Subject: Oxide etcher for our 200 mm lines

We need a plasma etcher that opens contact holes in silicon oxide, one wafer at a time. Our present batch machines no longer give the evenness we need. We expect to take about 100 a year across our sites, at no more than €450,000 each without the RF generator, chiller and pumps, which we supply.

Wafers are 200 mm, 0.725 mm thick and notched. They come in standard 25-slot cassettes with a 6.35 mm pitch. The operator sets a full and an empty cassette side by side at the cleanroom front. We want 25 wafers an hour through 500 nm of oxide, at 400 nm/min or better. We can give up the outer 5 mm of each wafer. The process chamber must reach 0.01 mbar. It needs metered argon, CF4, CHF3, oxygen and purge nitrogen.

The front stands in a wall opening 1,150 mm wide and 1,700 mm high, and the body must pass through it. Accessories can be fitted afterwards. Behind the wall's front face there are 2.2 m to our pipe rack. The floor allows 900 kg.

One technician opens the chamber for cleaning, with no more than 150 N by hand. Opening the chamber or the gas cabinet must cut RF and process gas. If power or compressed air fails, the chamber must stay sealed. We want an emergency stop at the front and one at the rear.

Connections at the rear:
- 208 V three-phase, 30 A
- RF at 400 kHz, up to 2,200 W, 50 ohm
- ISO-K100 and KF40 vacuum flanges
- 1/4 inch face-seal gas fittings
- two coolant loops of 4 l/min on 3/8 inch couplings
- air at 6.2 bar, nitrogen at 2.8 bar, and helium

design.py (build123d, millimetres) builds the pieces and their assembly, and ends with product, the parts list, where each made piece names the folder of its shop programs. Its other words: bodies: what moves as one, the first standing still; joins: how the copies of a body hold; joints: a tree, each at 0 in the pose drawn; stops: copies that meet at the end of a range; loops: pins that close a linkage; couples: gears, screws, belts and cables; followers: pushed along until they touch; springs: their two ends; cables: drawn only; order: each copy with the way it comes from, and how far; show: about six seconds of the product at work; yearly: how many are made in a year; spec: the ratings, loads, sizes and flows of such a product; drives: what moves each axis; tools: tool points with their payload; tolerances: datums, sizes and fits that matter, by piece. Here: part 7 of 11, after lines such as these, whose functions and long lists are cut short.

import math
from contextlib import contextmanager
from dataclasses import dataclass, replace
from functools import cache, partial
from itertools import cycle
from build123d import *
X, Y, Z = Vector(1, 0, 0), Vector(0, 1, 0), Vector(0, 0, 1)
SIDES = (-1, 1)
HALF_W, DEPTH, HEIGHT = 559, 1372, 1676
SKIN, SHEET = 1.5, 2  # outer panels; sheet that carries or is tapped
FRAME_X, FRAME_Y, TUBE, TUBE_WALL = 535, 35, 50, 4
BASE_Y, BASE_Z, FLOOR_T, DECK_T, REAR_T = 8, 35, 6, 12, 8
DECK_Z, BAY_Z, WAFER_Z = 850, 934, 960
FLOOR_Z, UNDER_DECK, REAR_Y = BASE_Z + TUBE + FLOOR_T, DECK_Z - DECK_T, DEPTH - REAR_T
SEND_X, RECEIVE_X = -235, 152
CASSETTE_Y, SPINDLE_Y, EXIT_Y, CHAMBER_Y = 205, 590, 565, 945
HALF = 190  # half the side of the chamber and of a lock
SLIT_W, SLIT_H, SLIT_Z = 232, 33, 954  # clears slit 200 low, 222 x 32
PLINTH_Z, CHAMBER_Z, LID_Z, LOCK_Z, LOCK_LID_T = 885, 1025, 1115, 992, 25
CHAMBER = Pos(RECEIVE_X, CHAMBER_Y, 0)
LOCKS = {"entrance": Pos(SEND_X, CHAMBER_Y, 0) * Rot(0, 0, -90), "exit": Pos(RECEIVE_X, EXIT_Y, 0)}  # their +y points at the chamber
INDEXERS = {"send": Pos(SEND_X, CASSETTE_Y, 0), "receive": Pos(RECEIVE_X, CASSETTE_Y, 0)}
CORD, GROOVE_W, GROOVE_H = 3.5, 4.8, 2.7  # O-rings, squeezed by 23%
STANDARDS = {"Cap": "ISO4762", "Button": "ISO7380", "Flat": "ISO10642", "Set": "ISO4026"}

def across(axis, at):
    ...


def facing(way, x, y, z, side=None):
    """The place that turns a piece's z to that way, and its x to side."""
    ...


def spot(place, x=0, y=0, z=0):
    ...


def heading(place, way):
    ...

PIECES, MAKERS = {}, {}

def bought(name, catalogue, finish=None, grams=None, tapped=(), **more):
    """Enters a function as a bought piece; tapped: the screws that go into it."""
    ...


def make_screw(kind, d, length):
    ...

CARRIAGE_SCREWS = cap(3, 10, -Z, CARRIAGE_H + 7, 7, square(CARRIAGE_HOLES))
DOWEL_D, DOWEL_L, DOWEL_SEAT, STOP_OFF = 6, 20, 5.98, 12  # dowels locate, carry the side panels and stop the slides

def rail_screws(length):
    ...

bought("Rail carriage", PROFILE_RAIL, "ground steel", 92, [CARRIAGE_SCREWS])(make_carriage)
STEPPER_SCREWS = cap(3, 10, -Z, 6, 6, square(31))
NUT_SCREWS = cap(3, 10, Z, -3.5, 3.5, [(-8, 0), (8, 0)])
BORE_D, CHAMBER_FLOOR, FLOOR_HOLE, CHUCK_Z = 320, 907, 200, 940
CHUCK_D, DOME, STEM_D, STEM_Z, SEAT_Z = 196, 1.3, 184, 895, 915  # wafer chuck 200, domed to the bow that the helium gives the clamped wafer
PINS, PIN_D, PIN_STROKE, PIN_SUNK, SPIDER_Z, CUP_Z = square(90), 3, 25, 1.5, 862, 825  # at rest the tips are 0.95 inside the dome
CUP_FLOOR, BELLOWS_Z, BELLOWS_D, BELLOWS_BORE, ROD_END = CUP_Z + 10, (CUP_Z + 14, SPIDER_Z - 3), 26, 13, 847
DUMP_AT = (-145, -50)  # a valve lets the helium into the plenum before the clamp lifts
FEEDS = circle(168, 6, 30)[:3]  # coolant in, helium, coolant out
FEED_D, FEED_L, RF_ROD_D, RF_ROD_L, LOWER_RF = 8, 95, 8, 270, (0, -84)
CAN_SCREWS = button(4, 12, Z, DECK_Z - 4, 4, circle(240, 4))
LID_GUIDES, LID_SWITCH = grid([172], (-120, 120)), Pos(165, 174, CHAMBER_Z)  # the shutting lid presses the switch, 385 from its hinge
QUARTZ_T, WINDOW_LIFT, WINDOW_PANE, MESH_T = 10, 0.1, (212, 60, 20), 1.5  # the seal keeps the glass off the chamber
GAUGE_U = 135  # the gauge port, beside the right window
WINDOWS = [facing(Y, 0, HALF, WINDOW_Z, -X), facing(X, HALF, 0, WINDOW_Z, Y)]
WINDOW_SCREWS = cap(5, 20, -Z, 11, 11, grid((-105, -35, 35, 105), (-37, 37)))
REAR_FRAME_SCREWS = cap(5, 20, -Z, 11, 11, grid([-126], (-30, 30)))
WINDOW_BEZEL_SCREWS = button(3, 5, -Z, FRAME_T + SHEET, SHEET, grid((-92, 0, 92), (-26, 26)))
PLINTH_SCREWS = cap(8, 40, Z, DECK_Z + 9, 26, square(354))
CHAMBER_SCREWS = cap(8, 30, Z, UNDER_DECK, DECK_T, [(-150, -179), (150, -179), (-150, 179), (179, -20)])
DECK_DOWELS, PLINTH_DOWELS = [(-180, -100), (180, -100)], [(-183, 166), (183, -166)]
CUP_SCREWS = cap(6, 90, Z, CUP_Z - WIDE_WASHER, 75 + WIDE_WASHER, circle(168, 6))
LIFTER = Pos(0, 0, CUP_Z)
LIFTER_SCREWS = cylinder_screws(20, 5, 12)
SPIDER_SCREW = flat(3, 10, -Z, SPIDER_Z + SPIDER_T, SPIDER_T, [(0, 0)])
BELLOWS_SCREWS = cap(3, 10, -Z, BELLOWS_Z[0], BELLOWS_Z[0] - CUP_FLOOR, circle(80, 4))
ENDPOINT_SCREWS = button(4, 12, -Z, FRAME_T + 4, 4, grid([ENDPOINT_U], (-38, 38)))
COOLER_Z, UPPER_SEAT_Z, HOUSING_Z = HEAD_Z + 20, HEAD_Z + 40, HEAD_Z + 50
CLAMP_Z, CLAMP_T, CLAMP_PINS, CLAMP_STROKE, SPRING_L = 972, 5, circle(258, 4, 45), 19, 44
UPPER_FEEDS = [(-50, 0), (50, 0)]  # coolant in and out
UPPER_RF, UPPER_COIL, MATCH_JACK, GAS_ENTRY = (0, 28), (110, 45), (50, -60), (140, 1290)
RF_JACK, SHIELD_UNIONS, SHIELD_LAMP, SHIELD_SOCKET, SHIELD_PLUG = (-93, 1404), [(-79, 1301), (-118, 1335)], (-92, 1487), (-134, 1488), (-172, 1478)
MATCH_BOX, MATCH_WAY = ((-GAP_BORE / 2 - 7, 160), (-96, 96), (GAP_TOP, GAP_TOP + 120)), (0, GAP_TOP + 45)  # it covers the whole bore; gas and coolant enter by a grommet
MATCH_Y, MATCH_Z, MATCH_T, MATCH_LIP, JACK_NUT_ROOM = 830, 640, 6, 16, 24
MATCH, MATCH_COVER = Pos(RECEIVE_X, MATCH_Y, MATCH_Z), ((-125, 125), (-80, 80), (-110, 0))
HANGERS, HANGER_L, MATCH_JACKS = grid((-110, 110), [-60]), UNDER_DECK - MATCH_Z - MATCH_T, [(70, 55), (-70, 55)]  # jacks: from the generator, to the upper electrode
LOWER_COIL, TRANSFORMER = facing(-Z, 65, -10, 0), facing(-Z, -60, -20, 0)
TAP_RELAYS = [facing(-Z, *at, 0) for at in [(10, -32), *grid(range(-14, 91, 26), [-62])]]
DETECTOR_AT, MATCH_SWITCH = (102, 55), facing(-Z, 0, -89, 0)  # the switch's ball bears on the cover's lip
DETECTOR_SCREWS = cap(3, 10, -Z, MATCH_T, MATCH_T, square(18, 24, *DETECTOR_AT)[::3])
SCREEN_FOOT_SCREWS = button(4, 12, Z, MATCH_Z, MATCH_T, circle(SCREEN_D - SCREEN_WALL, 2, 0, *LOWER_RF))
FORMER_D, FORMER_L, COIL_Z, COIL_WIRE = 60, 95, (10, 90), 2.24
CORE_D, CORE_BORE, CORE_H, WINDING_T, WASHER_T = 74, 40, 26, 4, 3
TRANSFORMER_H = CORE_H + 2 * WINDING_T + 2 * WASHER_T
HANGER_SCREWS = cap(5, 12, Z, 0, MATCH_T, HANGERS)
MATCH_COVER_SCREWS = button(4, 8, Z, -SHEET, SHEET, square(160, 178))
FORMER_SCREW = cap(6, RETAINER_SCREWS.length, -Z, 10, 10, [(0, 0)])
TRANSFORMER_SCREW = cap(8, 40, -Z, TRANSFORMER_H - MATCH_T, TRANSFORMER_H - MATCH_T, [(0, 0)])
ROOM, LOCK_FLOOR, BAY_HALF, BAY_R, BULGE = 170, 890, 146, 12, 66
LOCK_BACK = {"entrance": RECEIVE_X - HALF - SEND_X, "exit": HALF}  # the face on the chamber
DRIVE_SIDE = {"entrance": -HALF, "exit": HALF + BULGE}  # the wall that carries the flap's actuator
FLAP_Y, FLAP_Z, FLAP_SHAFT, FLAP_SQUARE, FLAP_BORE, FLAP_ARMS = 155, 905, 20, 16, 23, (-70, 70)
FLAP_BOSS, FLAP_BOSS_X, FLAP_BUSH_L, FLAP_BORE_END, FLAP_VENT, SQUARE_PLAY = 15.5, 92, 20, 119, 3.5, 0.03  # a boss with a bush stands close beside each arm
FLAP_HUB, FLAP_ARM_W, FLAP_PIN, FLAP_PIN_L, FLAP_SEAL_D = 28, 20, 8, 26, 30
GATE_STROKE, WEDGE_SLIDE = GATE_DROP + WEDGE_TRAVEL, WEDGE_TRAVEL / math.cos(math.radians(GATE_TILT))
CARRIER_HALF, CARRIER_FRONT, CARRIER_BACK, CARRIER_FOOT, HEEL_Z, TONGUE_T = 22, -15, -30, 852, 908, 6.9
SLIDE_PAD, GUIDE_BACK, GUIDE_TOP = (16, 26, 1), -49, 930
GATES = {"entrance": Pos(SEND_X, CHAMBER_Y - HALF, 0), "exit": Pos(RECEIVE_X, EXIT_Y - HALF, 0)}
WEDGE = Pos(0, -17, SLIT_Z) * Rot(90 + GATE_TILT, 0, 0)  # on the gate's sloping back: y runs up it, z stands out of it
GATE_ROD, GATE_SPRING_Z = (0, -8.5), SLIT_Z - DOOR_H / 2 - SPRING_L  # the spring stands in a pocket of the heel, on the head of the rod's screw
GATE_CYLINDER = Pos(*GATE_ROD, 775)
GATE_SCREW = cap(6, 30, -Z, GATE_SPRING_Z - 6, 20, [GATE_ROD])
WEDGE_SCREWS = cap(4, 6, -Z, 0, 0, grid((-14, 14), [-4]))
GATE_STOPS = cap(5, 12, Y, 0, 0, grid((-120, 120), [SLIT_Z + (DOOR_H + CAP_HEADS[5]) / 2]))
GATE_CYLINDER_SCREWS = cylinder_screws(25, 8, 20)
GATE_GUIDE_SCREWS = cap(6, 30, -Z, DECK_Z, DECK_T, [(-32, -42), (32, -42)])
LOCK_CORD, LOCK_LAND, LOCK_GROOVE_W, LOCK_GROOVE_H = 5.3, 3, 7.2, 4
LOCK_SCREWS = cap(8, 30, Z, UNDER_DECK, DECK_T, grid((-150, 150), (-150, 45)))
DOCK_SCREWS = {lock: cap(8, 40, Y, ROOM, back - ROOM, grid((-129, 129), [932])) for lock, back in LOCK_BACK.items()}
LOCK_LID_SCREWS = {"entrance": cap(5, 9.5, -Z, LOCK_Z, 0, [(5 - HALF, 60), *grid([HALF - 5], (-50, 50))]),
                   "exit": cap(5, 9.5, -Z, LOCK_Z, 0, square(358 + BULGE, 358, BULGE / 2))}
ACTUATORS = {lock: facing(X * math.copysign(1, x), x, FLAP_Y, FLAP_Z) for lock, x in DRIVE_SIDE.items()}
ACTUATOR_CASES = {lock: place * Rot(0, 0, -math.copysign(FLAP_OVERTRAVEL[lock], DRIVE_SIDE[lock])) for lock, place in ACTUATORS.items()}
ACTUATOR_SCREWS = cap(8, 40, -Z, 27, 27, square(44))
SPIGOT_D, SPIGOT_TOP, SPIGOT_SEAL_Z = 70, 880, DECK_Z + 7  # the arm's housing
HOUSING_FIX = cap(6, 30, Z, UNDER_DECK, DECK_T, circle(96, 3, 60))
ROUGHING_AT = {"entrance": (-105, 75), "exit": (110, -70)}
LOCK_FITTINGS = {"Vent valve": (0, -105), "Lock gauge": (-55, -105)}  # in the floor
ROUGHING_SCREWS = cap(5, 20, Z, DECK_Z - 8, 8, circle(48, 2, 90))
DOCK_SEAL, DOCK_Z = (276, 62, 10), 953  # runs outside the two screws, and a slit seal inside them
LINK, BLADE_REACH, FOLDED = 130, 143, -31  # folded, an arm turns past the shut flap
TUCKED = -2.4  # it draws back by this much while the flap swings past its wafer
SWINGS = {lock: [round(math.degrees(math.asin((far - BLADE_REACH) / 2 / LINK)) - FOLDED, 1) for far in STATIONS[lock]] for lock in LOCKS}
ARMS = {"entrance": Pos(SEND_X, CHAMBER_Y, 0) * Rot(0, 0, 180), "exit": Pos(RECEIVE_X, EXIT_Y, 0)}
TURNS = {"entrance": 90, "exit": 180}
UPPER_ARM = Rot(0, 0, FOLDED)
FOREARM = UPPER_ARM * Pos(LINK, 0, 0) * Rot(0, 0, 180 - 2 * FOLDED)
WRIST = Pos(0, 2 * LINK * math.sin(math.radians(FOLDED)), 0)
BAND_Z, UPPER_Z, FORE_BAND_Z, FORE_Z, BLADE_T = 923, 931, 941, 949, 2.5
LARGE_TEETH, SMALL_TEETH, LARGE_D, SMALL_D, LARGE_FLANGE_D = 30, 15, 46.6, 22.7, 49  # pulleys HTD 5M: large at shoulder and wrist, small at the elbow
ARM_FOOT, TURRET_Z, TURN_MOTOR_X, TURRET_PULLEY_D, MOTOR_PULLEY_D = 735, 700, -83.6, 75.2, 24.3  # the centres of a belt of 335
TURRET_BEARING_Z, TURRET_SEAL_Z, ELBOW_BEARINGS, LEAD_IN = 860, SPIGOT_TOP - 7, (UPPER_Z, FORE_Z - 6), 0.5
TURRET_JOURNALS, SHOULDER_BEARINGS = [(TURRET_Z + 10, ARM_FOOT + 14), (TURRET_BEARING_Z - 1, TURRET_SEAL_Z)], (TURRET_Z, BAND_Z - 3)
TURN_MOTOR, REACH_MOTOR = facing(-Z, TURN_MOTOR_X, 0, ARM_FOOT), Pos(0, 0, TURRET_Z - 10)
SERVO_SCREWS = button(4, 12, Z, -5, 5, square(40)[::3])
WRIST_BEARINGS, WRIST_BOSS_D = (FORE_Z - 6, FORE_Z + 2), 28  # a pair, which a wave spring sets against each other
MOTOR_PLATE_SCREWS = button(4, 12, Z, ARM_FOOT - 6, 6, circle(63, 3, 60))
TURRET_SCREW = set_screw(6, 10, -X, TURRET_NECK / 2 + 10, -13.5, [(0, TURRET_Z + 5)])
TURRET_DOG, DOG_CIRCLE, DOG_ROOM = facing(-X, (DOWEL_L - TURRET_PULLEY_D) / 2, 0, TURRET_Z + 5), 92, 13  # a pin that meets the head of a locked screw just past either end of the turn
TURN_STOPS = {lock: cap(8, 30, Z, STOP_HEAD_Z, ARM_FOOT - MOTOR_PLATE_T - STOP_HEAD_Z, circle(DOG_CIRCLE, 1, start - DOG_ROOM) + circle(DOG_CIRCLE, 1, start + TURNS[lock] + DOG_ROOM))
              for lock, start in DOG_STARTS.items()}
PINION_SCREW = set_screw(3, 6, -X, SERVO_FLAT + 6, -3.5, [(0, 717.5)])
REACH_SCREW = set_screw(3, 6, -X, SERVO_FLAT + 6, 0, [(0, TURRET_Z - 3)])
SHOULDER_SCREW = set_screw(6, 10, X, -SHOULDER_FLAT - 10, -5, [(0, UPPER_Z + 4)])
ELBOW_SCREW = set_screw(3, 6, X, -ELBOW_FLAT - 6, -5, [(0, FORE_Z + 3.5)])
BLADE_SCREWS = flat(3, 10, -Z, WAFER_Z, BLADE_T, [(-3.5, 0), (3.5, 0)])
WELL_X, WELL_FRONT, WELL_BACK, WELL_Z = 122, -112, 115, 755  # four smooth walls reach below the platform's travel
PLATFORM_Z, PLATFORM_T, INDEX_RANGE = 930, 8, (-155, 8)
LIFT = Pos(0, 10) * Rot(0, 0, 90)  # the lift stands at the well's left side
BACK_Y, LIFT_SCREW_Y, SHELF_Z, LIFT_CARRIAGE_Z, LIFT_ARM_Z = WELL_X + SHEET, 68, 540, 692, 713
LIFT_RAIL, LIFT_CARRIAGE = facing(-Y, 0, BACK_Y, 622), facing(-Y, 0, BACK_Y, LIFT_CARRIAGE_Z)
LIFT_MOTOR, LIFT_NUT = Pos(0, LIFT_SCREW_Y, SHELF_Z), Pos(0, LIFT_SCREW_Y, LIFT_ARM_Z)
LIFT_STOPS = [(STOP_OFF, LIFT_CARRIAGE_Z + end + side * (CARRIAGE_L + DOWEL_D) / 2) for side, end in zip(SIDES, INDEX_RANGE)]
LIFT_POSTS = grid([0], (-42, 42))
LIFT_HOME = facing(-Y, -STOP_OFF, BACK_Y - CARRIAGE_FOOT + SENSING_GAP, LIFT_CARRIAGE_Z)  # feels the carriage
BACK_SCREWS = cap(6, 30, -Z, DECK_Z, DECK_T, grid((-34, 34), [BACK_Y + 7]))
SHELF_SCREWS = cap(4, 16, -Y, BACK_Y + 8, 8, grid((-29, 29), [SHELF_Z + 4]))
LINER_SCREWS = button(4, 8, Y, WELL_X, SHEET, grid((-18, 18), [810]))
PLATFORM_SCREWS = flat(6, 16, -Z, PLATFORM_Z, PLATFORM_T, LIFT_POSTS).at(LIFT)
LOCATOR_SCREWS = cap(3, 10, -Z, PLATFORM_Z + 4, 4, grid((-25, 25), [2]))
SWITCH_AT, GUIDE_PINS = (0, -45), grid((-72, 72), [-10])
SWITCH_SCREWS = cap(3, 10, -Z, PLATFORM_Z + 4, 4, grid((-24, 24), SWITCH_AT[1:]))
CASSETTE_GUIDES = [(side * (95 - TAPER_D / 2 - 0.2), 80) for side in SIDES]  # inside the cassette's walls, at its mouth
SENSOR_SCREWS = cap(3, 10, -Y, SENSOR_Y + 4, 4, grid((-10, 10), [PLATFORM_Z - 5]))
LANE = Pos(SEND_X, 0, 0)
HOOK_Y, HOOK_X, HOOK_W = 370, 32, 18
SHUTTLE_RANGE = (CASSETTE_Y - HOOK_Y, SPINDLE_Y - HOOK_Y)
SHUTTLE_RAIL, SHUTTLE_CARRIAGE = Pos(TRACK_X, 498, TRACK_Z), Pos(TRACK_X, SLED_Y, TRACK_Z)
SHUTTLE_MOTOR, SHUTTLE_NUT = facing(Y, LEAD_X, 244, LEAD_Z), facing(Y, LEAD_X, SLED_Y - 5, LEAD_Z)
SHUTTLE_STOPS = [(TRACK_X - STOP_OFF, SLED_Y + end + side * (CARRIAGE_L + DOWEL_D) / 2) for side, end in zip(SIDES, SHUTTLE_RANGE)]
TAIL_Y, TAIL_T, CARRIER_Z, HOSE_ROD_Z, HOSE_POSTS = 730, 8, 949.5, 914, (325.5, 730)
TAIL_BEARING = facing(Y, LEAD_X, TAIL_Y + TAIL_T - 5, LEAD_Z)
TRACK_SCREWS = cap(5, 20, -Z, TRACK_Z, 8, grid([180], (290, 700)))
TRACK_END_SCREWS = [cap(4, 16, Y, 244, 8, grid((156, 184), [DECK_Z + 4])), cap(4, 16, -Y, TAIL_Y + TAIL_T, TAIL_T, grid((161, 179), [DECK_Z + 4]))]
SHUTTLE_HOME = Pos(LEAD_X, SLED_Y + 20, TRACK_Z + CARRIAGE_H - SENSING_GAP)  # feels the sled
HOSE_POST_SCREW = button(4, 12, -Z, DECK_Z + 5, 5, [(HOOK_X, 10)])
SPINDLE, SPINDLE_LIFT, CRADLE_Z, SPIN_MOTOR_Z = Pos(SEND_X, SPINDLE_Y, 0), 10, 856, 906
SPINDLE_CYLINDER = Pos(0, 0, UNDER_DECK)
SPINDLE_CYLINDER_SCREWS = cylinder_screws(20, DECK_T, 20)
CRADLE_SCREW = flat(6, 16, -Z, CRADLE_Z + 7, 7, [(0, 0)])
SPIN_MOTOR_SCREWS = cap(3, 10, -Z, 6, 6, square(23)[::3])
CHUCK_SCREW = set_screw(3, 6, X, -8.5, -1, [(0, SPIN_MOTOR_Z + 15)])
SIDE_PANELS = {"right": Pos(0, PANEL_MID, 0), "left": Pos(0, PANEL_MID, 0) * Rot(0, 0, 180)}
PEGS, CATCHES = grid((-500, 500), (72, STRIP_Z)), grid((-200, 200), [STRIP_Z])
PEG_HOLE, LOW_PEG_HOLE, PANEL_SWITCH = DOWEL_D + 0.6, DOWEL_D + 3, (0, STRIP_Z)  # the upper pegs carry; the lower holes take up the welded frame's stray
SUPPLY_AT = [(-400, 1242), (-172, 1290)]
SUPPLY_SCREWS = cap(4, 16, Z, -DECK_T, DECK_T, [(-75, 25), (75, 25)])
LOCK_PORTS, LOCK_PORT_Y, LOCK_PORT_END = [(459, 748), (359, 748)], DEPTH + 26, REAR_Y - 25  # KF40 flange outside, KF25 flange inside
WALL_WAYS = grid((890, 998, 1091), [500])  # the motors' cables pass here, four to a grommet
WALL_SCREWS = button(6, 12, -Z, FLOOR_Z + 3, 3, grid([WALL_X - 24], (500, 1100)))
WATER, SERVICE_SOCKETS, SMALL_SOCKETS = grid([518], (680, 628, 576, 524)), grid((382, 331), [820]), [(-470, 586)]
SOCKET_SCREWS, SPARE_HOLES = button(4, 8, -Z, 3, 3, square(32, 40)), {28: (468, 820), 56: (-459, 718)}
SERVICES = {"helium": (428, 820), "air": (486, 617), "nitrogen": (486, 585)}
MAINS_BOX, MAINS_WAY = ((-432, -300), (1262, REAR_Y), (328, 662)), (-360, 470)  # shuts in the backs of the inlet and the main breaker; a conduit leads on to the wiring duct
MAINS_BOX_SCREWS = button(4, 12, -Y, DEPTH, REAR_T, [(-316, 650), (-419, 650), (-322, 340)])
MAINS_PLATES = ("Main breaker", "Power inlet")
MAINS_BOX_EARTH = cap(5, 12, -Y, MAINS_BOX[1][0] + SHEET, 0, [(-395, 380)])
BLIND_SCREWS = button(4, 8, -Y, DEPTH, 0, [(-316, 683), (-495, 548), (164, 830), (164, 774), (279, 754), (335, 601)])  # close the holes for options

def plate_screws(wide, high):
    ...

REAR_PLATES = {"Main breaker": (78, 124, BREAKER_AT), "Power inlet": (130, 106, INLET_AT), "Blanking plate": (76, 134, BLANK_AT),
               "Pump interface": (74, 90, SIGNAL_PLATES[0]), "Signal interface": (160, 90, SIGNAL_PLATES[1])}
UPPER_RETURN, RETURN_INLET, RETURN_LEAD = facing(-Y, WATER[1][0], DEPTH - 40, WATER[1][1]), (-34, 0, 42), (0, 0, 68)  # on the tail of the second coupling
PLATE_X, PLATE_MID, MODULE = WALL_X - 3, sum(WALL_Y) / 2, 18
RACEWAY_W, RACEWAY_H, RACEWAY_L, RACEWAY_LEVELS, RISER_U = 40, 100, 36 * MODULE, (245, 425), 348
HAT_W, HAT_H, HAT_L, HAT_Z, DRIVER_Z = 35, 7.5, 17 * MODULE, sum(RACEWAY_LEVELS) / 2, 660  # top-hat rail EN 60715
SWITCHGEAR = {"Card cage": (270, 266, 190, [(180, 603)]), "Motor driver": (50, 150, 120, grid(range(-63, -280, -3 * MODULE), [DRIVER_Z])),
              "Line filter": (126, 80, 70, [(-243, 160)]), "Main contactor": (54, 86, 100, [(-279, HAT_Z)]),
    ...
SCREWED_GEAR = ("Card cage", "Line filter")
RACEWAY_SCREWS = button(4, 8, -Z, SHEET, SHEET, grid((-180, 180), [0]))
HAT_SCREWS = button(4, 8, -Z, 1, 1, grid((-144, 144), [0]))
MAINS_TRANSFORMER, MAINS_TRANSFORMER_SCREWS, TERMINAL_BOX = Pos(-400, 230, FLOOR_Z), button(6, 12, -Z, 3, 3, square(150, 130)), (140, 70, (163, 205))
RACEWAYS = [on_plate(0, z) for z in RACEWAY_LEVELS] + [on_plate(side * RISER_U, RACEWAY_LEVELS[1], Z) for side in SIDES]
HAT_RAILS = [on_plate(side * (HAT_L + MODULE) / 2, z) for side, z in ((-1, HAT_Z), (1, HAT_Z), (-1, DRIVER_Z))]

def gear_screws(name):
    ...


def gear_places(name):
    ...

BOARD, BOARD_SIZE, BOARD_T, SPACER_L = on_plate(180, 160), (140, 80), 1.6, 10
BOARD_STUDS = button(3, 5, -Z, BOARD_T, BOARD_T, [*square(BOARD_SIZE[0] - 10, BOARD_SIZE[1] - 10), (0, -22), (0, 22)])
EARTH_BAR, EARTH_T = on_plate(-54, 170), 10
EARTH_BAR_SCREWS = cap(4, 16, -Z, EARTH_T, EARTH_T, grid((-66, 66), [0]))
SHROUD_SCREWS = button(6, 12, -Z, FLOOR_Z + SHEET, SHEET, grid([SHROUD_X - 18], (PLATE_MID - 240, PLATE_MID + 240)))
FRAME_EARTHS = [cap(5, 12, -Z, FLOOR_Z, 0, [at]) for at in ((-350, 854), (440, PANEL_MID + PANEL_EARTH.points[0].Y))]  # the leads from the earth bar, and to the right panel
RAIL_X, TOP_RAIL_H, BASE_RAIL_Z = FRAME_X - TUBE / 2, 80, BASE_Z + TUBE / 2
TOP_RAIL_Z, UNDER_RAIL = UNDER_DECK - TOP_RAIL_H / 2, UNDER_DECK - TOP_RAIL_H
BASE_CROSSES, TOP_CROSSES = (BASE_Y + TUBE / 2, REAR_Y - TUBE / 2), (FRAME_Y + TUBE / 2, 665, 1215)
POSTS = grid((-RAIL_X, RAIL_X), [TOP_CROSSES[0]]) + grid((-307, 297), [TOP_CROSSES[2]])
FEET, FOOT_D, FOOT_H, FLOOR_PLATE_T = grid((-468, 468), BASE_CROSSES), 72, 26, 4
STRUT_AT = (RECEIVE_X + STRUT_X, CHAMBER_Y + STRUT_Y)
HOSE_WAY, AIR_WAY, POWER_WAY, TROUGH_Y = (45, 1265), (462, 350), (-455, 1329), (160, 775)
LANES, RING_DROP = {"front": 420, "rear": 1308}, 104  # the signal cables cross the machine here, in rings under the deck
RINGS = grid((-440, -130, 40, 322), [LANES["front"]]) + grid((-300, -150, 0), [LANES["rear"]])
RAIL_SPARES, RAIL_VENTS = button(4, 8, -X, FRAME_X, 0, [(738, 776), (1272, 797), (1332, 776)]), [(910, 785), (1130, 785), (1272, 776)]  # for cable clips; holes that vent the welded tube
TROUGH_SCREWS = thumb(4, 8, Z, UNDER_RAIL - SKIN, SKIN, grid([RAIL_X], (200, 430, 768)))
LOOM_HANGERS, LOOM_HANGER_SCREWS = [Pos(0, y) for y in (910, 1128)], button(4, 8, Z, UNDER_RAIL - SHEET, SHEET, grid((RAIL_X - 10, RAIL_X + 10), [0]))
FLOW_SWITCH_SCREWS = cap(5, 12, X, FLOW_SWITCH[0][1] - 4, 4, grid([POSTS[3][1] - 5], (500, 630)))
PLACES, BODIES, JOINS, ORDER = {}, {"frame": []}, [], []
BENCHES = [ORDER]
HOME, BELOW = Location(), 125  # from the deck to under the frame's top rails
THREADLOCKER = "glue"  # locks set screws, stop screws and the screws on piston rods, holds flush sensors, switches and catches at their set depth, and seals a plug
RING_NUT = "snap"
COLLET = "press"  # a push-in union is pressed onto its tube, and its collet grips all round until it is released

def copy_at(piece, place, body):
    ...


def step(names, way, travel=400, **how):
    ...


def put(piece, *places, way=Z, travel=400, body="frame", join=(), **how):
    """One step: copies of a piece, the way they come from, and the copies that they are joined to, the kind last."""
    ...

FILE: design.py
def fasten(fixing, *places, body="frame", travel=0, piece=None, **how):
    kind, d, length = fixing.kind, fixing.d, fixing.length
    piece = piece or f"{kind} screw M{d}x{length:g}"
    if piece not in PIECES:
        bought(piece, f"{STANDARDS[kind]} M{d}x{length:g}", "stainless")(make_screw, kind, d, length)
    for s in [fixing.at(place) for place in places or [HOME]]:
        names = put(piece, *[facing(-s.way, *p) for p in s.points], way=-s.way, travel=travel or length + 5, body=body, **how)
    return names


def fit_nuts(fixing, place=HOME, past=0, **how):
    """A nut on each screw, so far past its grip."""
    s = fixing.at(place)
    put(f"Nut M{s.d}", *[facing(s.way, *(p + s.way * (s.grip + past))) for p in s.points], way=s.way, **how)


def fit_grommets(host, way, at, places):
    put("Grommet", *on_face(way, at, places), way=way, travel=30, join=(host, "press"))


def fit_bearing(piece, place, way, inner, outer):
    """Both rings of a bearing; inner and outer are the bodies that they turn with."""
    rings = [copy_at(f"{piece} inner ring", place, inner), copy_at(f"{piece} outer ring", place, outer)]
    step(rings, way)
    return rings


def fit_unit(way, *parts, **how):
    """The parts of one bought unit, each as (piece, place, body)."""
    names = [copy_at(*part) for part in parts]
    step(names, way, **how)
    return names


def join(kind, *pairs):
    JOINS.extend([*pair, kind] for pair in pairs)


@contextmanager
def bench(name, way=Z, travel=900, **how):
    """What is put inside is built aside, and then goes in as one."""
    BENCHES.append([])
    yield
    steps = BENCHES.pop()
    BENCHES[-1].append({"group": name, "steps": steps})
    step([f"@{name}"], way, travel, **how)


def on_face(way, at, places, side=None):
    return [facing(way, *across(way, at).from_local_coords(p), side) for p in places]


def seal_in(face, depth):
    """Where an O-ring lies in a groove across z."""
    return Pos(0, 0, face + depth * GROOVE_H / 2)


JOINTS, COUPLES, DRIVES, STOPS, TOOLS, SPRINGS, FOLLOWERS = [], [], [], [], [], [], []


def joint(name, kind, on, at, axis, span=None, **more):
    """A joint, named as the body that it moves."""
    JOINTS.append({"name": name, "type": kind, "on": on, "moves": name, "at": list(at), "axis": list(axis), **({"range": list(span)} if span else {}), **more})


def drive(name, by, rated, peak, speed, brake=False):
    DRIVES.append({"joint": name, "by": by, "rated": rated, "peak": peak, "speed": speed, "brake": brake})


def couple(follows, driver, between, **how):
    COUPLES.append({"follows": follows, "drive": driver, "between": between, **how})


def spring(copy, lower, upper, place, length):
    """A spring that stands at this place between two bodies."""
    SPRINGS.append({"copy": copy, "from": [lower, spot(place)], "to": [upper, spot(place, z=length)]})


def erect_frame():
    rails = put("Base rail", *[Pos(side * RAIL_X, 0, BASE_RAIL_Z) for side in SIDES])
    foot_tubes = put("Cross tube", *[Pos(0, y, BASE_RAIL_Z) for y in BASE_CROSSES], join=(*rails, "weld"))
    low = put("Cross tube", *[Pos(0, y, BASE_RAIL_Z) for y in TOP_CROSSES[1:]], join=(*rails, "weld"))
    join("weld", *zip(put("Foot boss", *[Pos(*p, BASE_Z) for p in FEET]), foot_tubes * 2))
    posts = put("Front post", *[Pos(*p) for p in POSTS[:2]]) + put("Rear post", *[Pos(*p) for p in POSTS[2:]])
    put("Floor", travel=800, join=(*rails, "weld"))
    tops = put("Top rail", *[Pos(side * RAIL_X, 0, TOP_RAIL_Z) for side in SIDES])
    high = put("Cross tube", *[Pos(0, y, UNDER_DECK - TUBE / 2) for y in TOP_CROSSES], join=(*tops, "weld"))
    join("weld", *zip(posts, [*rails, low[1], low[1]]), *zip(posts, [*tops, high[2], high[2]]))
    put("Strut lug", Pos(STRUT_AT[0], 2 * STRUT_AT[1] - CHAMBER_Y - HALF), way=Y, join=(high[2], "weld"))
    rear = put("Rear plate", way=Y, join=(*rails, *tops, "weld"))
    put("Deck", join=(*tops, rear, "weld"))
    put("Lock port", *on_face(Y, LOCK_PORT_Y, LOCK_PORTS), way=Y, join=(rear, "weld"))
    feet = put("Levelling foot", *[Pos(x, y, FLOOR_PLATE_T * (y < FRAME_Y)) for x, y in FEET], way=-Z)
    join("rests", *zip(feet[::2], put("Foot plate", *[Pos(*p) for p in FEET[::2]], way=-Z)))
    put("Loom hanger", *LOOM_HANGERS, way=X)
    fasten(LOOM_HANGER_SCREWS, *LOOM_HANGERS)
    fasten(RAIL_SPARES)
    for k, place in zip((1, 0), SIDE_PANELS.values()):
        out = heading(place, X)
        for y, z in PEGS:
            put("Dowel pin", place * facing(X, FRAME_X - DOWEL_L / 2, y, z), way=out, join=((tops if z > FLOOR_Z else rails)[k], "press"))
        put("Panel catch", *[place * p for p in on_face(X, FRAME_X + SKIN - 10, CATCHES)], way=out, join=(tops[k], THREADLOCKER))
        put("Interlock switch", place * facing(X, FRAME_X + SKIN, *PANEL_SWITCH), way=out, join=(tops[k], THREADLOCKER))


def fit_board(piece, place, fixing):
    spacers = put("Board spacer", *[place * Pos(p.X, p.Y) for p in fixing.points], way=heading(place, Z), travel=100)
    put(piece, place * Pos(0, 0, SPACER_L), way=heading(place, Z), travel=100, join=(*spacers, "snap"))


def fit_electrics():
    plate = put("Switchgear plate", way=-X)
    fasten(WALL_SCREWS)
    fit_grommets(plate, -X, PLATE_X, WALL_WAYS)
    for side, fixing in zip(SIDES, FRAME_EARTHS):
        fasten(fixing, path=[[0, 0, 25], [side * 400, 0, 0]])
    put("Wiring duct", *RACEWAYS, way=-X)
    fasten(RACEWAY_SCREWS, *RACEWAYS, travel=RACEWAY_H + 10)
    rails = put("Top-hat rail", *HAT_RAILS, way=-X)
    fasten(HAT_SCREWS, *HAT_RAILS)
    for name, (_, _, _, places) in SWITCHGEAR.items():
        if name in SCREWED_GEAR:
            put(name, *gear_places(name), way=-X)
            fasten(gear_screws(name), *gear_places(name))
        else:
            for (u, z), place in zip(places, gear_places(name)):
                put(name, place, way=-X, join=(rails[-1 if z == DRIVER_Z else u > 0], "snap"))
    put("Earth bar", EARTH_BAR, way=-X)
    fasten(EARTH_BAR_SCREWS, EARTH_BAR)
    fit_board("Interlock board", BOARD, BOARD_STUDS)
    put("Mains shroud", way=-X)
    fasten(SHROUD_SCREWS)
    put("Control transformer", MAINS_TRANSFORMER, way=-X)
    fasten(MAINS_TRANSFORMER_SCREWS, MAINS_TRANSFORMER)
    fit_grommets("Deck-1", Z, DECK_Z, [POWER_WAY])
    for name, at in zip(("Control supply", "Motor supply"), SUPPLY_AT):
        put(name, Pos(*at, DECK_Z))
        fasten(SUPPLY_SCREWS, Pos(*at, DECK_Z), travel=BELOW)
    put("Cable trough", way=X)
    fasten(TROUGH_SCREWS, travel=28)
    for y, travel in zip(LANES.values(), (400, BELOW)):
        put("Cable ring", *[Pos(*p, UNDER_DECK) for p in RINGS if p[1] == y], way=-Z, travel=travel)
    put("Flow switch", path=[[-10, 0, 0], [0, 400, 0]])
    fasten(FLOW_SWITCH_SCREWS, travel=150)
    put("Return flow switch", UPPER_RETURN, way=-Y, travel=40, join=("Water coupling-2", COLLET))
    with bench("mains box", path=[[0, -10, 0], [-400, 0, 0]]):
        box = put("Mains box")
        fit_grommets(box, -Y, MAINS_BOX[1][0], [MAINS_WAY])
        fasten(MAINS_BOX_EARTH)
    fasten(MAINS_BOX_SCREWS)
    fit_rear_plates(MAINS_PLATES)


def fit_rear_plates(names):
    for name in names:
        wide, high, at = REAR_PLATES[name]
        put(name, *on_face(Y, DEPTH, [at]), way=Y)
        fasten(plate_screws(wide, high), *on_face(Y, DEPTH, [at]))


def fit_rear_services():
    fit_rear_plates([name for name in REAR_PLATES if name not in MAINS_PLATES])
    fasten(BLIND_SCREWS)
    put("Water coupling", *on_face(Y, DEPTH, WATER), way=Y)
    put("Flange socket", *on_face(Y, DEPTH, SERVICE_SOCKETS), way=Y)
    fasten(SOCKET_SCREWS, *on_face(Y, DEPTH, SERVICE_SOCKETS))
    put("Round socket", *on_face(Y, DEPTH, SMALL_SOCKETS), way=Y, join=("Rear plate-1", RING_NUT))
    put("Hose union", *on_face(Y, DEPTH, SERVICES.values()), way=Y, join=("Rear plate-1", RING_NUT))


LOWER_ENDS = [CHAMBER * facing(-Z, *p, STEM_Z + 5 - FEED_L) for p in FEEDS]
UPPER_ENDS = [CHAMBER * Pos(*p, HOUSING_Z + 7 + FEED_L) for p in UPPER_FEEDS]
SHIELD_INLET = CHAMBER * facing(-X, -HALF, *GAS_ENTRY)
DUMP_VALVE = CHAMBER * facing(-Z, *DUMP_AT, DECK_Z)
RF_SOCKETS = {"lid": CHAMBER * facing(Y, RF_JACK[0], HALF, RF_JACK[1]) * Rot(0, 0, -15), "gap": CHAMBER * facing(Z, *MATCH_JACK, MATCH_BOX[2][1], Y)}
RF_RODS = {"frame": CHAMBER * facing(-Z, *LOWER_RF, STEM_Z), "gap": CHAMBER * Pos(*UPPER_RF, HOUSING_Z + 12)}


def fit_chamber():
    put("Dowel pin", *[CHAMBER * Pos(*p, UNDER_DECK) for p in DECK_DOWELS], join=("Deck-1", "press"))
    with bench("chamber"):
        chamber = put("Chamber", CHAMBER)
        put("Taper guide", *[CHAMBER * Pos(*p, CHAMBER_Z) for p in LID_GUIDES], join=(chamber, "press"))
        put("Interlock switch", CHAMBER * LID_SWITCH, join=(chamber, THREADLOCKER))
        put("Insulator seal", CHAMBER * seal_in(CHAMBER_FLOOR, -1))
        insulator = put("Lower insulator", CHAMBER)
        with bench("lower electrode"):
            electrode = put("Lower electrode", CHAMBER)
            cover = put("Electrode cover", CHAMBER, way=-Z, join=(electrode, "braze"))
            feeds = put("Feed tube", *[end * Pos(0, 0, -FEED_L) for end in LOWER_ENDS], way=-Z, join=(cover, "braze"))
            put("Pin bush", *[CHAMBER * Pos(*p) for p in PINS], join=(electrode, "press"))
            put("Electrode seal", CHAMBER * seal_in(SEAT_Z, 1), way=-Z)
        with bench("pin lifter", -Z):
            put("Lifter cup", CHAMBER)
            by = fit_unit(-Z, ("Pin cylinder case", CHAMBER * LIFTER, "frame"), ("Pin cylinder rod", CHAMBER * LIFTER, "lift pins"))
            fasten(LIFTER_SCREWS, CHAMBER * LIFTER)
            with bench("bellows"):
                flange = put("Bellows flange", CHAMBER)
                put("Pin bellows", CHAMBER * Pos(0, 0, BELLOWS_Z[0]), join=(flange, "weld"))
                put("Bellows cap", CHAMBER * Pos(0, 0, ROD_END), body="lift pins")
                put("Flange seal", CHAMBER * seal_in(CUP_FLOOR, 1), way=-Z)
            fasten(BELLOWS_SCREWS, CHAMBER)
            spider = put("Pin spider", CHAMBER, body="lift pins")
            fasten(SPIDER_SCREW, CHAMBER, body="lift pins")
            put("Lift pin", *[CHAMBER * Pos(*p, SPIDER_Z) for p in PINS], body="lift pins", join=(spider, "glue"))  # vacuum epoxy, in a jig
            put("Cup shield", CHAMBER)
            put("Cup insulator", CHAMBER)
            put("Cup seal", CHAMBER * seal_in(STEM_Z, -1))
        fasten(CUP_SCREWS, CHAMBER, piece="Cup screw")
        join(COLLET, *zip(put("Feed union", *LOWER_ENDS, way=-Z), feeds))
        put("Focus ring", CHAMBER, join=(insulator, "rests"))
        with bench("plinth", -Z):
            plinth = put("Plinth", CHAMBER)
            put("Dowel pin", *[CHAMBER * Pos(*p, PLINTH_Z - DOWEL_L / 2) for p in PLINTH_DOWELS], join=(plinth, "press"))
            put("Square seal", CHAMBER * seal_in(PLINTH_Z, -1))
            put("Insulator seal", CHAMBER * seal_in(PLINTH_Z, -1))
        fasten(PLINTH_SCREWS, CHAMBER)
        for frame, window in zip(("Rear window frame", "Side window frame"), WINDOWS):
            place, out = CHAMBER * window, heading(window, Z)
            put("Window seal", place * seal_in(0, -1), way=out)
            put("Chamber window", place * Pos(0, 0, WINDOW_LIFT), way=out)
            put("Window screen", place * Pos(0, 0, WINDOW_LIFT + QUARTZ_T), way=out)
            if out.X > 0.5:
                put("Gauge port seal", place * Pos(GAUGE_U, 0) * seal_in(0, 1), way=out)
            put(frame, place, way=out)
            fasten(WINDOW_SCREWS, place)
        fasten(REAR_FRAME_SCREWS, CHAMBER * WINDOWS[0])
        put("Window bezel", CHAMBER * WINDOWS[0], way=Y)
        fasten(WINDOW_BEZEL_SCREWS, CHAMBER * WINDOWS[0])
        put("Endpoint detector", CHAMBER * WINDOWS[1], way=X)
        fasten(ENDPOINT_SCREWS, CHAMBER * WINDOWS[1])
    fasten(CHAMBER_SCREWS, CHAMBER, travel=BELOW)
    put("Vent valve", DUMP_VALVE, way=-Z, travel=150)
    joint("lift pins", "slide", "frame", spot(CHAMBER, z=SPIDER_Z), Z, (0, PIN_STROKE))
    spring("Pin bellows-1", "frame", "lift pins", CHAMBER * Pos(0, 0, BELLOWS_Z[0]), BELLOWS_Z[1] - BELLOWS_Z[0])
    drive("lift pins", by, 188, 188, 30)


def fit_coil(place, body):
    with bench(f"{body} coil", heading(place, Z)):
        former = put("Coil former", place, body=body)
        put("Tuning coil", place, body=body, join=(former, "linked"), in_place="wound")
    fasten(FORMER_SCREW, place, body=body, travel=FORMER_L + 10, piece="Retainer screw")


def fit_match():
    rod = RF_RODS["frame"]
    put("RF rod", rod, way=-Z, travel=300)
    put("Match hanger", *[MATCH * facing(-Z, *p, MATCH_T + HANGER_L) for p in HANGERS], way=-Z, travel=200)
    with bench("RF can", -Z, 250):
        can = put("RF can", CHAMBER)
        screen = put("RF screen", CHAMBER * Pos(*LOWER_RF), way=-Z, join=(can, "weld"))
    fasten(CAN_SCREWS, CHAMBER, travel=BELOW)
    with bench("match", -Z, 200):
        plate = put("Match plate", MATCH)
        put("Interlock switch", MATCH * MATCH_SWITCH, join=(plate, THREADLOCKER))
        put("Match detector", MATCH, way=-Z)
        fasten(DETECTOR_SCREWS, MATCH)
        put("RF jack", *[MATCH * Pos(*p, MATCH_T) for p in MATCH_JACKS], join=("Match plate-1", RING_NUT))
        put("Tap relay", *[MATCH * relay for relay in TAP_RELAYS], way=-Z)
        fit_coil(MATCH * LOWER_COIL, "frame")
        put("Core washer", MATCH * TRANSFORMER, way=-Z)
        with bench("transformer", -Z):
            seat = MATCH * TRANSFORMER * Pos(0, 0, WASHER_T + WINDING_T)
            core = put("Transformer core", seat)
            put("Transformer winding", seat, join=(core, "linked"), in_place="wound")
        put("Core washer", MATCH * TRANSFORMER * facing(-Z, 0, 0, TRANSFORMER_H), way=-Z)
        fasten(TRANSFORMER_SCREW, MATCH * TRANSFORMER)
    fasten(HANGER_SCREWS, MATCH, travel=BELOW)
    fasten(SCREEN_FOOT_SCREWS, CHAMBER)
    put("Blocking capacitor", rod * Pos(0, 0, RF_ROD_L), way=-Z, travel=150)
    put("Match cover", MATCH, way=-Z, travel=200)
    fasten(MATCH_COVER_SCREWS, MATCH)


def fit_lock(lock):
    place, name, flap = LOCKS[lock], lock.capitalize(), f"{lock} flap"
    actuator, back = place * ACTUATORS[lock], heading(place, Y)
    out, arms = heading(actuator, Z), [place * Pos(x, 0) for x in FLAP_ARMS]
    with bench(f"{lock} lock"):
        body = put(f"{name} lock", place)
        for piece, z in (("Dock seal", DOCK_Z), ("Slit seal", SLIT_Z)):
            put(piece, place * facing(Y, 0, LOCK_BACK[lock] - GROOVE_H / 2, z), way=back)
    fasten(DOCK_SCREWS[lock], place)
    fasten(LOCK_SCREWS, place, travel=BELOW)
    for side in SIDES:
        put("Flap bush", place * facing(X * side, side * FLAP_BOSS_X, FLAP_Y, FLAP_Z), way=heading(place, X * -side), travel=40, join=(body, "press"))
    with bench(flap, path=[list(back * -20), [0, 0, 300]]):
        plate = put("Flap", place, body=flap)
        put("Slit seal", place * facing(Y, 0, ROOM - GROOVE_H / 2, SLIT_Z), way=back, body=flap, join=(plate, "glue"))
    shaft = put(f"{name} flap shaft", place * Pos(0, FLAP_Y, FLAP_Z) * Rot(0, 0, 180 * (DRIVE_SIDE[lock] < 0)), way=out, travel=700, body=flap)
    put("Flap pin", *[arm * facing(Y, 0, FLAP_Y - FLAP_PIN_L / 2, FLAP_Z) for arm in arms], way=-back, travel=35, body=flap, join=(shaft, "press"))
    put("Flap shaft seal", actuator * Pos(0, 0, -5), way=out, join=(body, "press"))
    by = fit_unit(out, ("Flap actuator case", place * ACTUATOR_CASES[lock], "frame"), ("Flap actuator rotor", actuator, flap))
    fasten(ACTUATOR_SCREWS, actuator)
    for fitting, at in LOCK_FITTINGS.items():
        put(fitting, place * facing(-Z, *at, DECK_Z), way=-Z, travel=150)
    put("Roughing valve", place * Pos(*ROUGHING_AT[lock]), way=-Z, travel=150)
    fasten(ROUGHING_SCREWS, place * Pos(*ROUGHING_AT[lock]), travel=2 * BELOW)
    joint(flap, "hinge", "frame", spot(place, 0, FLAP_Y, FLAP_Z), heading(place, X), (0, 90))
    drive(flap, by, 15, 120, 120)  # in the swing, and as the toggle straightens


def fit_pivot(shaft, bearings, place, levels, inner, outer):
    """A shaft in two bearings. It is pressed into the lower one while a sleeve, put through the empty upper seat, backs the inner ring; the upper one follows under a ram that bears on both of its rings."""
    lower = fit_bearing(bearings, place * Pos(0, 0, levels[0]), -Z, inner, outer)
    pivot = put(shaft, place, way=-Z, body=inner)
    return pivot, [lower, fit_bearing(bearings, place * Pos(0, 0, levels[1]), Z, inner, outer)]


def fit_arm(lock):
    place, base = ARMS[lock], LOCKS[lock]
    turn, reach, elbow, wrist, rotor = (f"{lock} {part}" for part in ("turn", "reach", "elbow", "wrist", "turn motor"))
    with bench(f"{lock} arm housing", -Z, 200):
        housing = put("Arm housing", base)
        rings = [fit_bearing("Turret bearing", base * Pos(0, 0, z), way, turn, "frame") for z, way in ((ARM_FOOT, -Z), (TURRET_BEARING_Z, Z))]
        put("Turret seal", base * Pos(0, 0, TURRET_SEAL_Z), join=(housing, "press"))
        put("Flange seal", base * Pos(0, 0, SPIGOT_SEAL_Z), join=(housing, "press"), in_place="opened")  # stretched into its groove
        with bench(f"{lock} turret"):
            turret = put("Turret shaft", place, body=turn)
            _, floating = fit_bearing("Shaft bearing", place * Pos(0, 0, SHOULDER_BEARINGS[1]), Z, reach, turn)
            with bench(f"{lock} shoulder", -Z):  # pressed in by its bearing's outer ring
                shaft = put("Shoulder shaft", place, body=reach)
                locating = fit_bearing("Shaft bearing", place * Pos(0, 0, SHOULDER_BEARINGS[0]), -Z, reach, turn)
            put("Shaft seal", place * Pos(0, 0, BAND_Z + 2), body=turn, join=(turret, "press"))
    join("press", *[(outer, housing) for _, outer in rings], (floating, turret), *zip(locating, (shaft, turret)))
    join("glue", (rings[1][0], turret))  # retaining compound takes the play out of the upper journal
    fasten(HOUSING_FIX, base, travel=2 * BELOW)
    with bench(f"{lock} turn drive", -Z, 150):
        plate = put("Arm motor plate", base)
        fasten(TURN_STOPS[lock], base, join=(plate, THREADLOCKER))
        turner = fit_unit(Z, ("Arm servo case", base * TURN_MOTOR, "frame"), ("Arm servo shaft", base * TURN_MOTOR, rotor))
        fasten(SERVO_SCREWS, base * TURN_MOTOR)
        pinion = put("Turn pulley", base * Pos(TURN_MOTOR_X, 0), way=-Z, body=rotor)
        fasten(PINION_SCREW, base * Pos(TURN_MOTOR_X, 0), body=rotor, join=(pinion, THREADLOCKER))
    fasten(MOTOR_PLATE_SCREWS, base, travel=150)
    with bench(f"{lock} pulley", -Z, 100):
        pulley = put("Turret pulley", place, body=turn)
        put("Dowel pin", place * TURRET_DOG, way=heading(place, -X), body=turn, join=(pulley, "press"))
    fasten(TURRET_SCREW, place, body=turn, join=(pulley, THREADLOCKER))
    belt = put("Turn belt", base * Pos(0, 0, 713) * Rot(0, 0, 180), in_place="wound")
    reacher = fit_unit(-Z, ("Arm servo case", place * REACH_MOTOR, turn), ("Arm servo shaft", place * REACH_MOTOR, reach), travel=100)
    fasten(REACH_SCREW, place, body=reach, travel=45, join=(shaft, THREADLOCKER))
    fasten(SERVO_SCREWS, place * REACH_MOTOR, body=turn, travel=BELOW)
    with bench(f"{lock} arm"):
        upper = put("Upper arm", place * UPPER_ARM, body=reach)
        pivot, pair = fit_pivot("Elbow shaft", "Elbow bearing", place * FOREARM, ELBOW_BEARINGS, elbow, reach)
        with bench(f"{lock} forearm"):
            fore = put("Forearm", place * FOREARM, body=elbow)
            hand, wrists = fit_pivot("Wrist shaft", "Shaft bearing", place * WRIST, WRIST_BEARINGS, wrist, elbow)
        fasten(ELBOW_SCREW, place * FOREARM, body=elbow, join=(fore, THREADLOCKER))
        put("Wrist wave washer", place * WRIST * Pos(0, 0, FORE_Z + 7), body=wrist)
        fork = put("Wafer fork", place * WRIST, body=wrist)
        fasten(BLADE_SCREWS, place * WRIST, body=wrist)
    fasten(SHOULDER_SCREW, place * UPPER_ARM, body=reach, travel=60, join=(upper, THREADLOCKER))
    bands = [put("Arm belt", place * UPPER_ARM * Pos(0, 0, BAND_Z + 0.5), body=reach, in_place="wound"),
             put("Arm belt", place * FOREARM * Pos(LINK, 0, FORE_BAND_Z + 0.5) * Rot(0, 0, 180), body=elbow, in_place="wound")]
    join("press", *[p for r in pair for p in zip(r, (pivot, upper))], *zip(wrists[0], (hand, fore)), (wrists[1][1], fore))
    join("glue", (wrists[1][0], hand))  # retaining compound, which cures under the wave washer's load
    if lock == "entrance":
        put("Wafer", place * WRIST * Pos(0, BLADE_REACH, WAFER_Z), body=wrist, join=(fork, "rests"))
    door = {"entrance gate": GATE_STROKE} if lock == "entrance" else {"exit flap": 90}
    joint(turn, "hinge", "frame", spot(place, z=TURRET_BEARING_Z), Z, (0, TURNS[lock]))
    joint(rotor, "hinge", "frame", spot(base * TURN_MOTOR), Z)
    joint(reach, "hinge", turn, spot(place, z=BAND_Z), Z, (TUCKED, SWINGS[lock][1]), after=door)
    joint(elbow, "hinge", reach, spot(place * FOREARM, z=FORE_BAND_Z), Z)
    joint(wrist, "hinge", elbow, spot(place * WRIST, z=FORE_Z + 4), Z)
    couple(rotor, turn, [pinion, pulley], belt=belt)
    couple(elbow, reach, [pivot, turret], belt=bands[0], ratio=-LARGE_TEETH / SMALL_TEETH, planet=True)
    couple(wrist, elbow, [hand, upper], belt=bands[1], ratio=-SMALL_TEETH / LARGE_TEETH, planet=True)
    drive(turn, turner, 10, 20, 90)
    drive(reach, reacher, 3.5, 8, 90)
    TOOLS.append({"on": fork, "at": spot(place * WRIST, 0, BLADE_REACH - 20, WAFER_Z), "payload_kg": 0.053})

def fit_gate(lock):
    place, gate, plate_body, liner = GATES[lock], f"{lock} gate", f"{lock} gate plate", SLIDE_PAD[2]
    with bench(f"{gate} drive", -Z, 200):
        put("Gate guide", place)
        by = fit_unit(-Z, ("Gate cylinder case", place * GATE_CYLINDER, "frame"), ("Gate cylinder rod", place * GATE_CYLINDER, gate))
        fasten(GATE_CYLINDER_SCREWS, place * GATE_CYLINDER)
    fasten(GATE_GUIDE_SCREWS, place, path=[[0, 0, 35], [0, -25, 0], [-15, 0, 0], [0, 0, 200]])
    put("Slide pad", place * facing(-Y, 0, 0, CARRIER_FOOT + 10, Z), join=(f"{lock.capitalize()} lock-1", "glue"))
    with bench(gate):
        carrier = put("Gate carrier", place, body=gate)
        put("Slide pad", place * facing(-Y, 0, CARRIER_BACK, GUIDE_TOP - 15), way=-Y, body=gate, join=(carrier, "glue"))
    fasten(GATE_SCREW, place, body=gate, join=(by[1], THREADLOCKER))
    seat = place * Pos(*GATE_ROD, GATE_SPRING_Z)
    spring(put("Clamp spring", seat, body=gate), gate, plate_body, seat, SPRING_L)  # its 11 N hold the gate, of 4 N, up its wedge until it meets the stops
    with bench(plate_body):
        plate = put("Gate", place, body=plate_body)
        put("Slit seal", place * facing(Y, 0, -GROOVE_H / 2, SLIT_Z), way=Y, body=plate_body, join=(plate, "glue"))
        put("Slide pad", place * WEDGE, way=-Y, body=plate_body, join=(plate, "glue"))
        put("Dowel pin", seat * Pos(0, 0, SPRING_L - DOWEL_L / 2), way=-Z, body=plate_body, join=(plate, "press"))
    fasten(WEDGE_SCREWS, place * WEDGE, body=plate_body, travel=20, piece="Wedge screw")
    stop, _ = fasten(GATE_STOPS, place)
    put(f"{lock.capitalize()} lid seal", LOCKS[lock] * Pos(0, 0, LOCK_Z - LOCK_GROOVE_H / 2))
    put(f"{lock.capitalize()} lock lid", LOCKS[lock], join=(f"{lock.capitalize()} lock-1", "rests"))
    fasten(LOCK_LID_SCREWS[lock], LOCKS[lock], travel=45, piece="Lock lid screw")
    joint(gate, "slide", "frame", spot(place * GATE_CYLINDER), -Z, (0, GATE_STROKE))
    joint(plate_body, "slide", gate, spot(place * WEDGE, z=liner), heading(WEDGE, Y), (0, WEDGE_SLIDE))
    FOLLOWERS.append({"joint": plate_body, "between": [plate, stop], "toward": 1})
    drive(gate, by, 247, 295, 100)


def fit_indexer(side):
    place, lift, screw = INDEXERS[side], f"{side} indexer", f"{side} screw"
    turned = place * LIFT
    front = heading(turned, -Y)
    with bench(f"{side} lift", -Z, 300):
        back = put("Indexer back plate", turned)
        _, carriage = fit_unit(front, ("Indexer rail", turned * LIFT_RAIL, "frame"), ("Rail carriage", turned * LIFT_CARRIAGE, lift))
        fasten(rail_screws(240), turned * LIFT_RAIL, travel=30, aside={carriage: [0, 0, -33]})
        pins = put("Dowel pin", *[turned * p for p in on_face(Y, BACK_Y - 10, LIFT_STOPS)], way=front, join=(back, "press"))
        put("Home sensor", turned * LIFT_HOME, way=-front, join=(back, THREADLOCKER))
        with bench(f"{side} motor", front):
            put("Indexer shelf", turned)
            by = fit_unit(-Z, ("Indexer motor", turned * LIFT_MOTOR, "frame"), ("Indexer lead screw", turned * LIFT_MOTOR, screw))
            fasten(STEPPER_SCREWS, turned * LIFT_MOTOR)
            nut = put("Indexer nut", turned * LIFT_NUT, body=lift)
            put("Indexer bracket", turned, body=lift)
            fasten(NUT_SCREWS, turned * LIFT_NUT, body=lift)
        fasten(SHELF_SCREWS, turned)
        fasten(CARRIAGE_SCREWS, turned * LIFT_CARRIAGE, body=lift)
        put("Indexer post", *[turned * Pos(*p, LIFT_ARM_Z + 12) for p in LIFT_POSTS], body=lift)
    fasten(BACK_SCREWS, turned)
    with bench(f"{side} well"):
        liner = put("Well liner", place)
        put("Well liner", place * Pos(0, WELL_FRONT + SHEET + WELL_BACK) * Rot(0, 0, 180), join=(liner, "weld"))
        put("Sensor stalk", place, join=(liner, "weld"))
        put("Wafer sensor", place)
        fasten(SENSOR_SCREWS, place, path=[[0, 45, 0], [0, 0, 50]])
    fasten(LINER_SCREWS, turned)
    with bench(f"{side} platform"):
        platform = put("Cassette platform", place, body=lift)
        put("Dowel pin", *[place * Pos(*p, PLATFORM_Z + 4 - DOWEL_L) for p in GUIDE_PINS], body=lift, join=(platform, "press"))
        put("Taper guide", *[place * Pos(*p, PLATFORM_Z) for p in CASSETTE_GUIDES], body=lift, join=(platform, "press"))
        put("Cassette locator", place, body=lift)
        fasten(LOCATOR_SCREWS, place, body=lift)
        put("Cassette switch", place, body=lift)
        fasten(SWITCH_SCREWS, place, body=lift)
    fasten(PLATFORM_SCREWS, place, body=lift)
    joint(lift, "slide", "frame", spot(turned * LIFT_CARRIAGE), Z, INDEX_RANGE)
    joint(screw, "hinge", "frame", spot(turned * LIFT_MOTOR), Z)
    couple(screw, lift, [by[1], nut], ratio=-180, unit=True)
    drive(lift, by, 260, 400, 20)
    STOPS.extend({"joint": lift, "at": end, "between": [carriage, pin]} for end, pin in zip(INDEX_RANGE, pins))
    TOOLS.append({"on": platform, "at": spot(place, 0, -15, PLATFORM_Z), "payload_kg": 2})


def fit_shuttle():
    with bench("shuttle"):
        track = put("Shuttle track", LANE)
        for piece, fixing in zip(("Shuttle motor plate", "Shuttle tail block"), TRACK_END_SCREWS):
            end = put(piece, LANE)
            fasten(fixing, LANE)
        rings = fit_bearing("Elbow bearing", LANE * TAIL_BEARING, Y, "shuttle screw", "frame")
        put("Home sensor", LANE * SHUTTLE_HOME, way=-Z, join=(track, THREADLOCKER))
        _, carriage = fit_unit(Z, ("Shuttle rail", LANE * SHUTTLE_RAIL, "frame"), ("Rail carriage", LANE * SHUTTLE_CARRIAGE, "shuttle"))
        fasten(rail_screws(460), LANE * SHUTTLE_RAIL, travel=30, aside={carriage: [0, 28, 0]})
        pins = put("Dowel pin", *[LANE * Pos(*p, DECK_Z) for p in SHUTTLE_STOPS], join=(track, "press"))
        put("Shuttle sled", LANE, body="shuttle")
        fasten(CARRIAGE_SCREWS, LANE * SHUTTLE_CARRIAGE, body="shuttle")
        nut = put("Shuttle nut", LANE * SHUTTLE_NUT, way=-Y, travel=40, body="shuttle")
        fasten(NUT_SCREWS, LANE * SHUTTLE_NUT, body="shuttle")
        by = fit_unit(-Y, ("Shuttle motor", LANE * SHUTTLE_MOTOR, "frame"), ("Shuttle lead screw", LANE * SHUTTLE_MOTOR, "shuttle screw"), travel=600)
        fasten(STEPPER_SCREWS, LANE * SHUTTLE_MOTOR)
        join("press", *zip(rings, (by[1], end)))
    fasten(TRACK_SCREWS, LANE)
    posts = put("Hose rod post", *[Pos(SEND_X, y) for y in HOSE_POSTS])
    fasten(HOSE_POST_SCREW, *[Pos(SEND_X, y) for y in HOSE_POSTS])
    put("Hose rod", LANE * facing(Y, HOOK_X, HOSE_POSTS[0] - 3, HOSE_ROD_Z), way=-Y, travel=800, join=(*posts, "press"))
    joint("shuttle", "slide", "frame", spot(LANE * SHUTTLE_CARRIAGE), Y, SHUTTLE_RANGE)
    joint("shuttle screw", "hinge", "frame", spot(LANE * SHUTTLE_MOTOR), Y)
    couple("shuttle screw", "shuttle", [by[1], nut], ratio=-45, unit=True)
    drive("shuttle", by, 100, 150, 80)
    STOPS.extend({"joint": "shuttle", "at": end, "between": [carriage, pin]} for end, pin in zip(SHUTTLE_RANGE, pins))

    lifter = fit_unit(-Z, ("Spindle cylinder case", SPINDLE * SPINDLE_CYLINDER, "frame"), ("Spindle cylinder rod", SPINDLE * SPINDLE_CYLINDER, "spindle lift"), travel=100)
    fasten(SPINDLE_CYLINDER_SCREWS, SPINDLE * SPINDLE_CYLINDER)
    put("Spindle cradle", SPINDLE, body="spindle lift")
    fasten(CRADLE_SCREW, SPINDLE, body="spindle lift", join=(lifter[1], THREADLOCKER))
    motor = SPINDLE * Pos(0, 0, SPIN_MOTOR_Z)
    spinner = fit_unit(-X, ("Spindle motor case", motor, "spindle lift"), ("Spindle motor shaft", motor, "spindle"), path=[[0, 0, -3], [-80, 0, 0]])
    fasten(SPIN_MOTOR_SCREWS, motor, body="spindle lift")
    chuck = put("Spindle chuck", SPINDLE, travel=60, body="spindle")
    fasten(CHUCK_SCREW, SPINDLE, body="spindle", join=(chuck, THREADLOCKER))
    joint("spindle lift", "slide", "frame", spot(SPINDLE, z=CRADLE_Z), Z, (0, SPINDLE_LIFT))
    joint("spindle", "hinge", "spindle lift", spot(motor), Z)
    drive("spindle lift", lifter, 188, 188, 30)
    drive("spindle", spinner, 0.04, 0.06, 180)
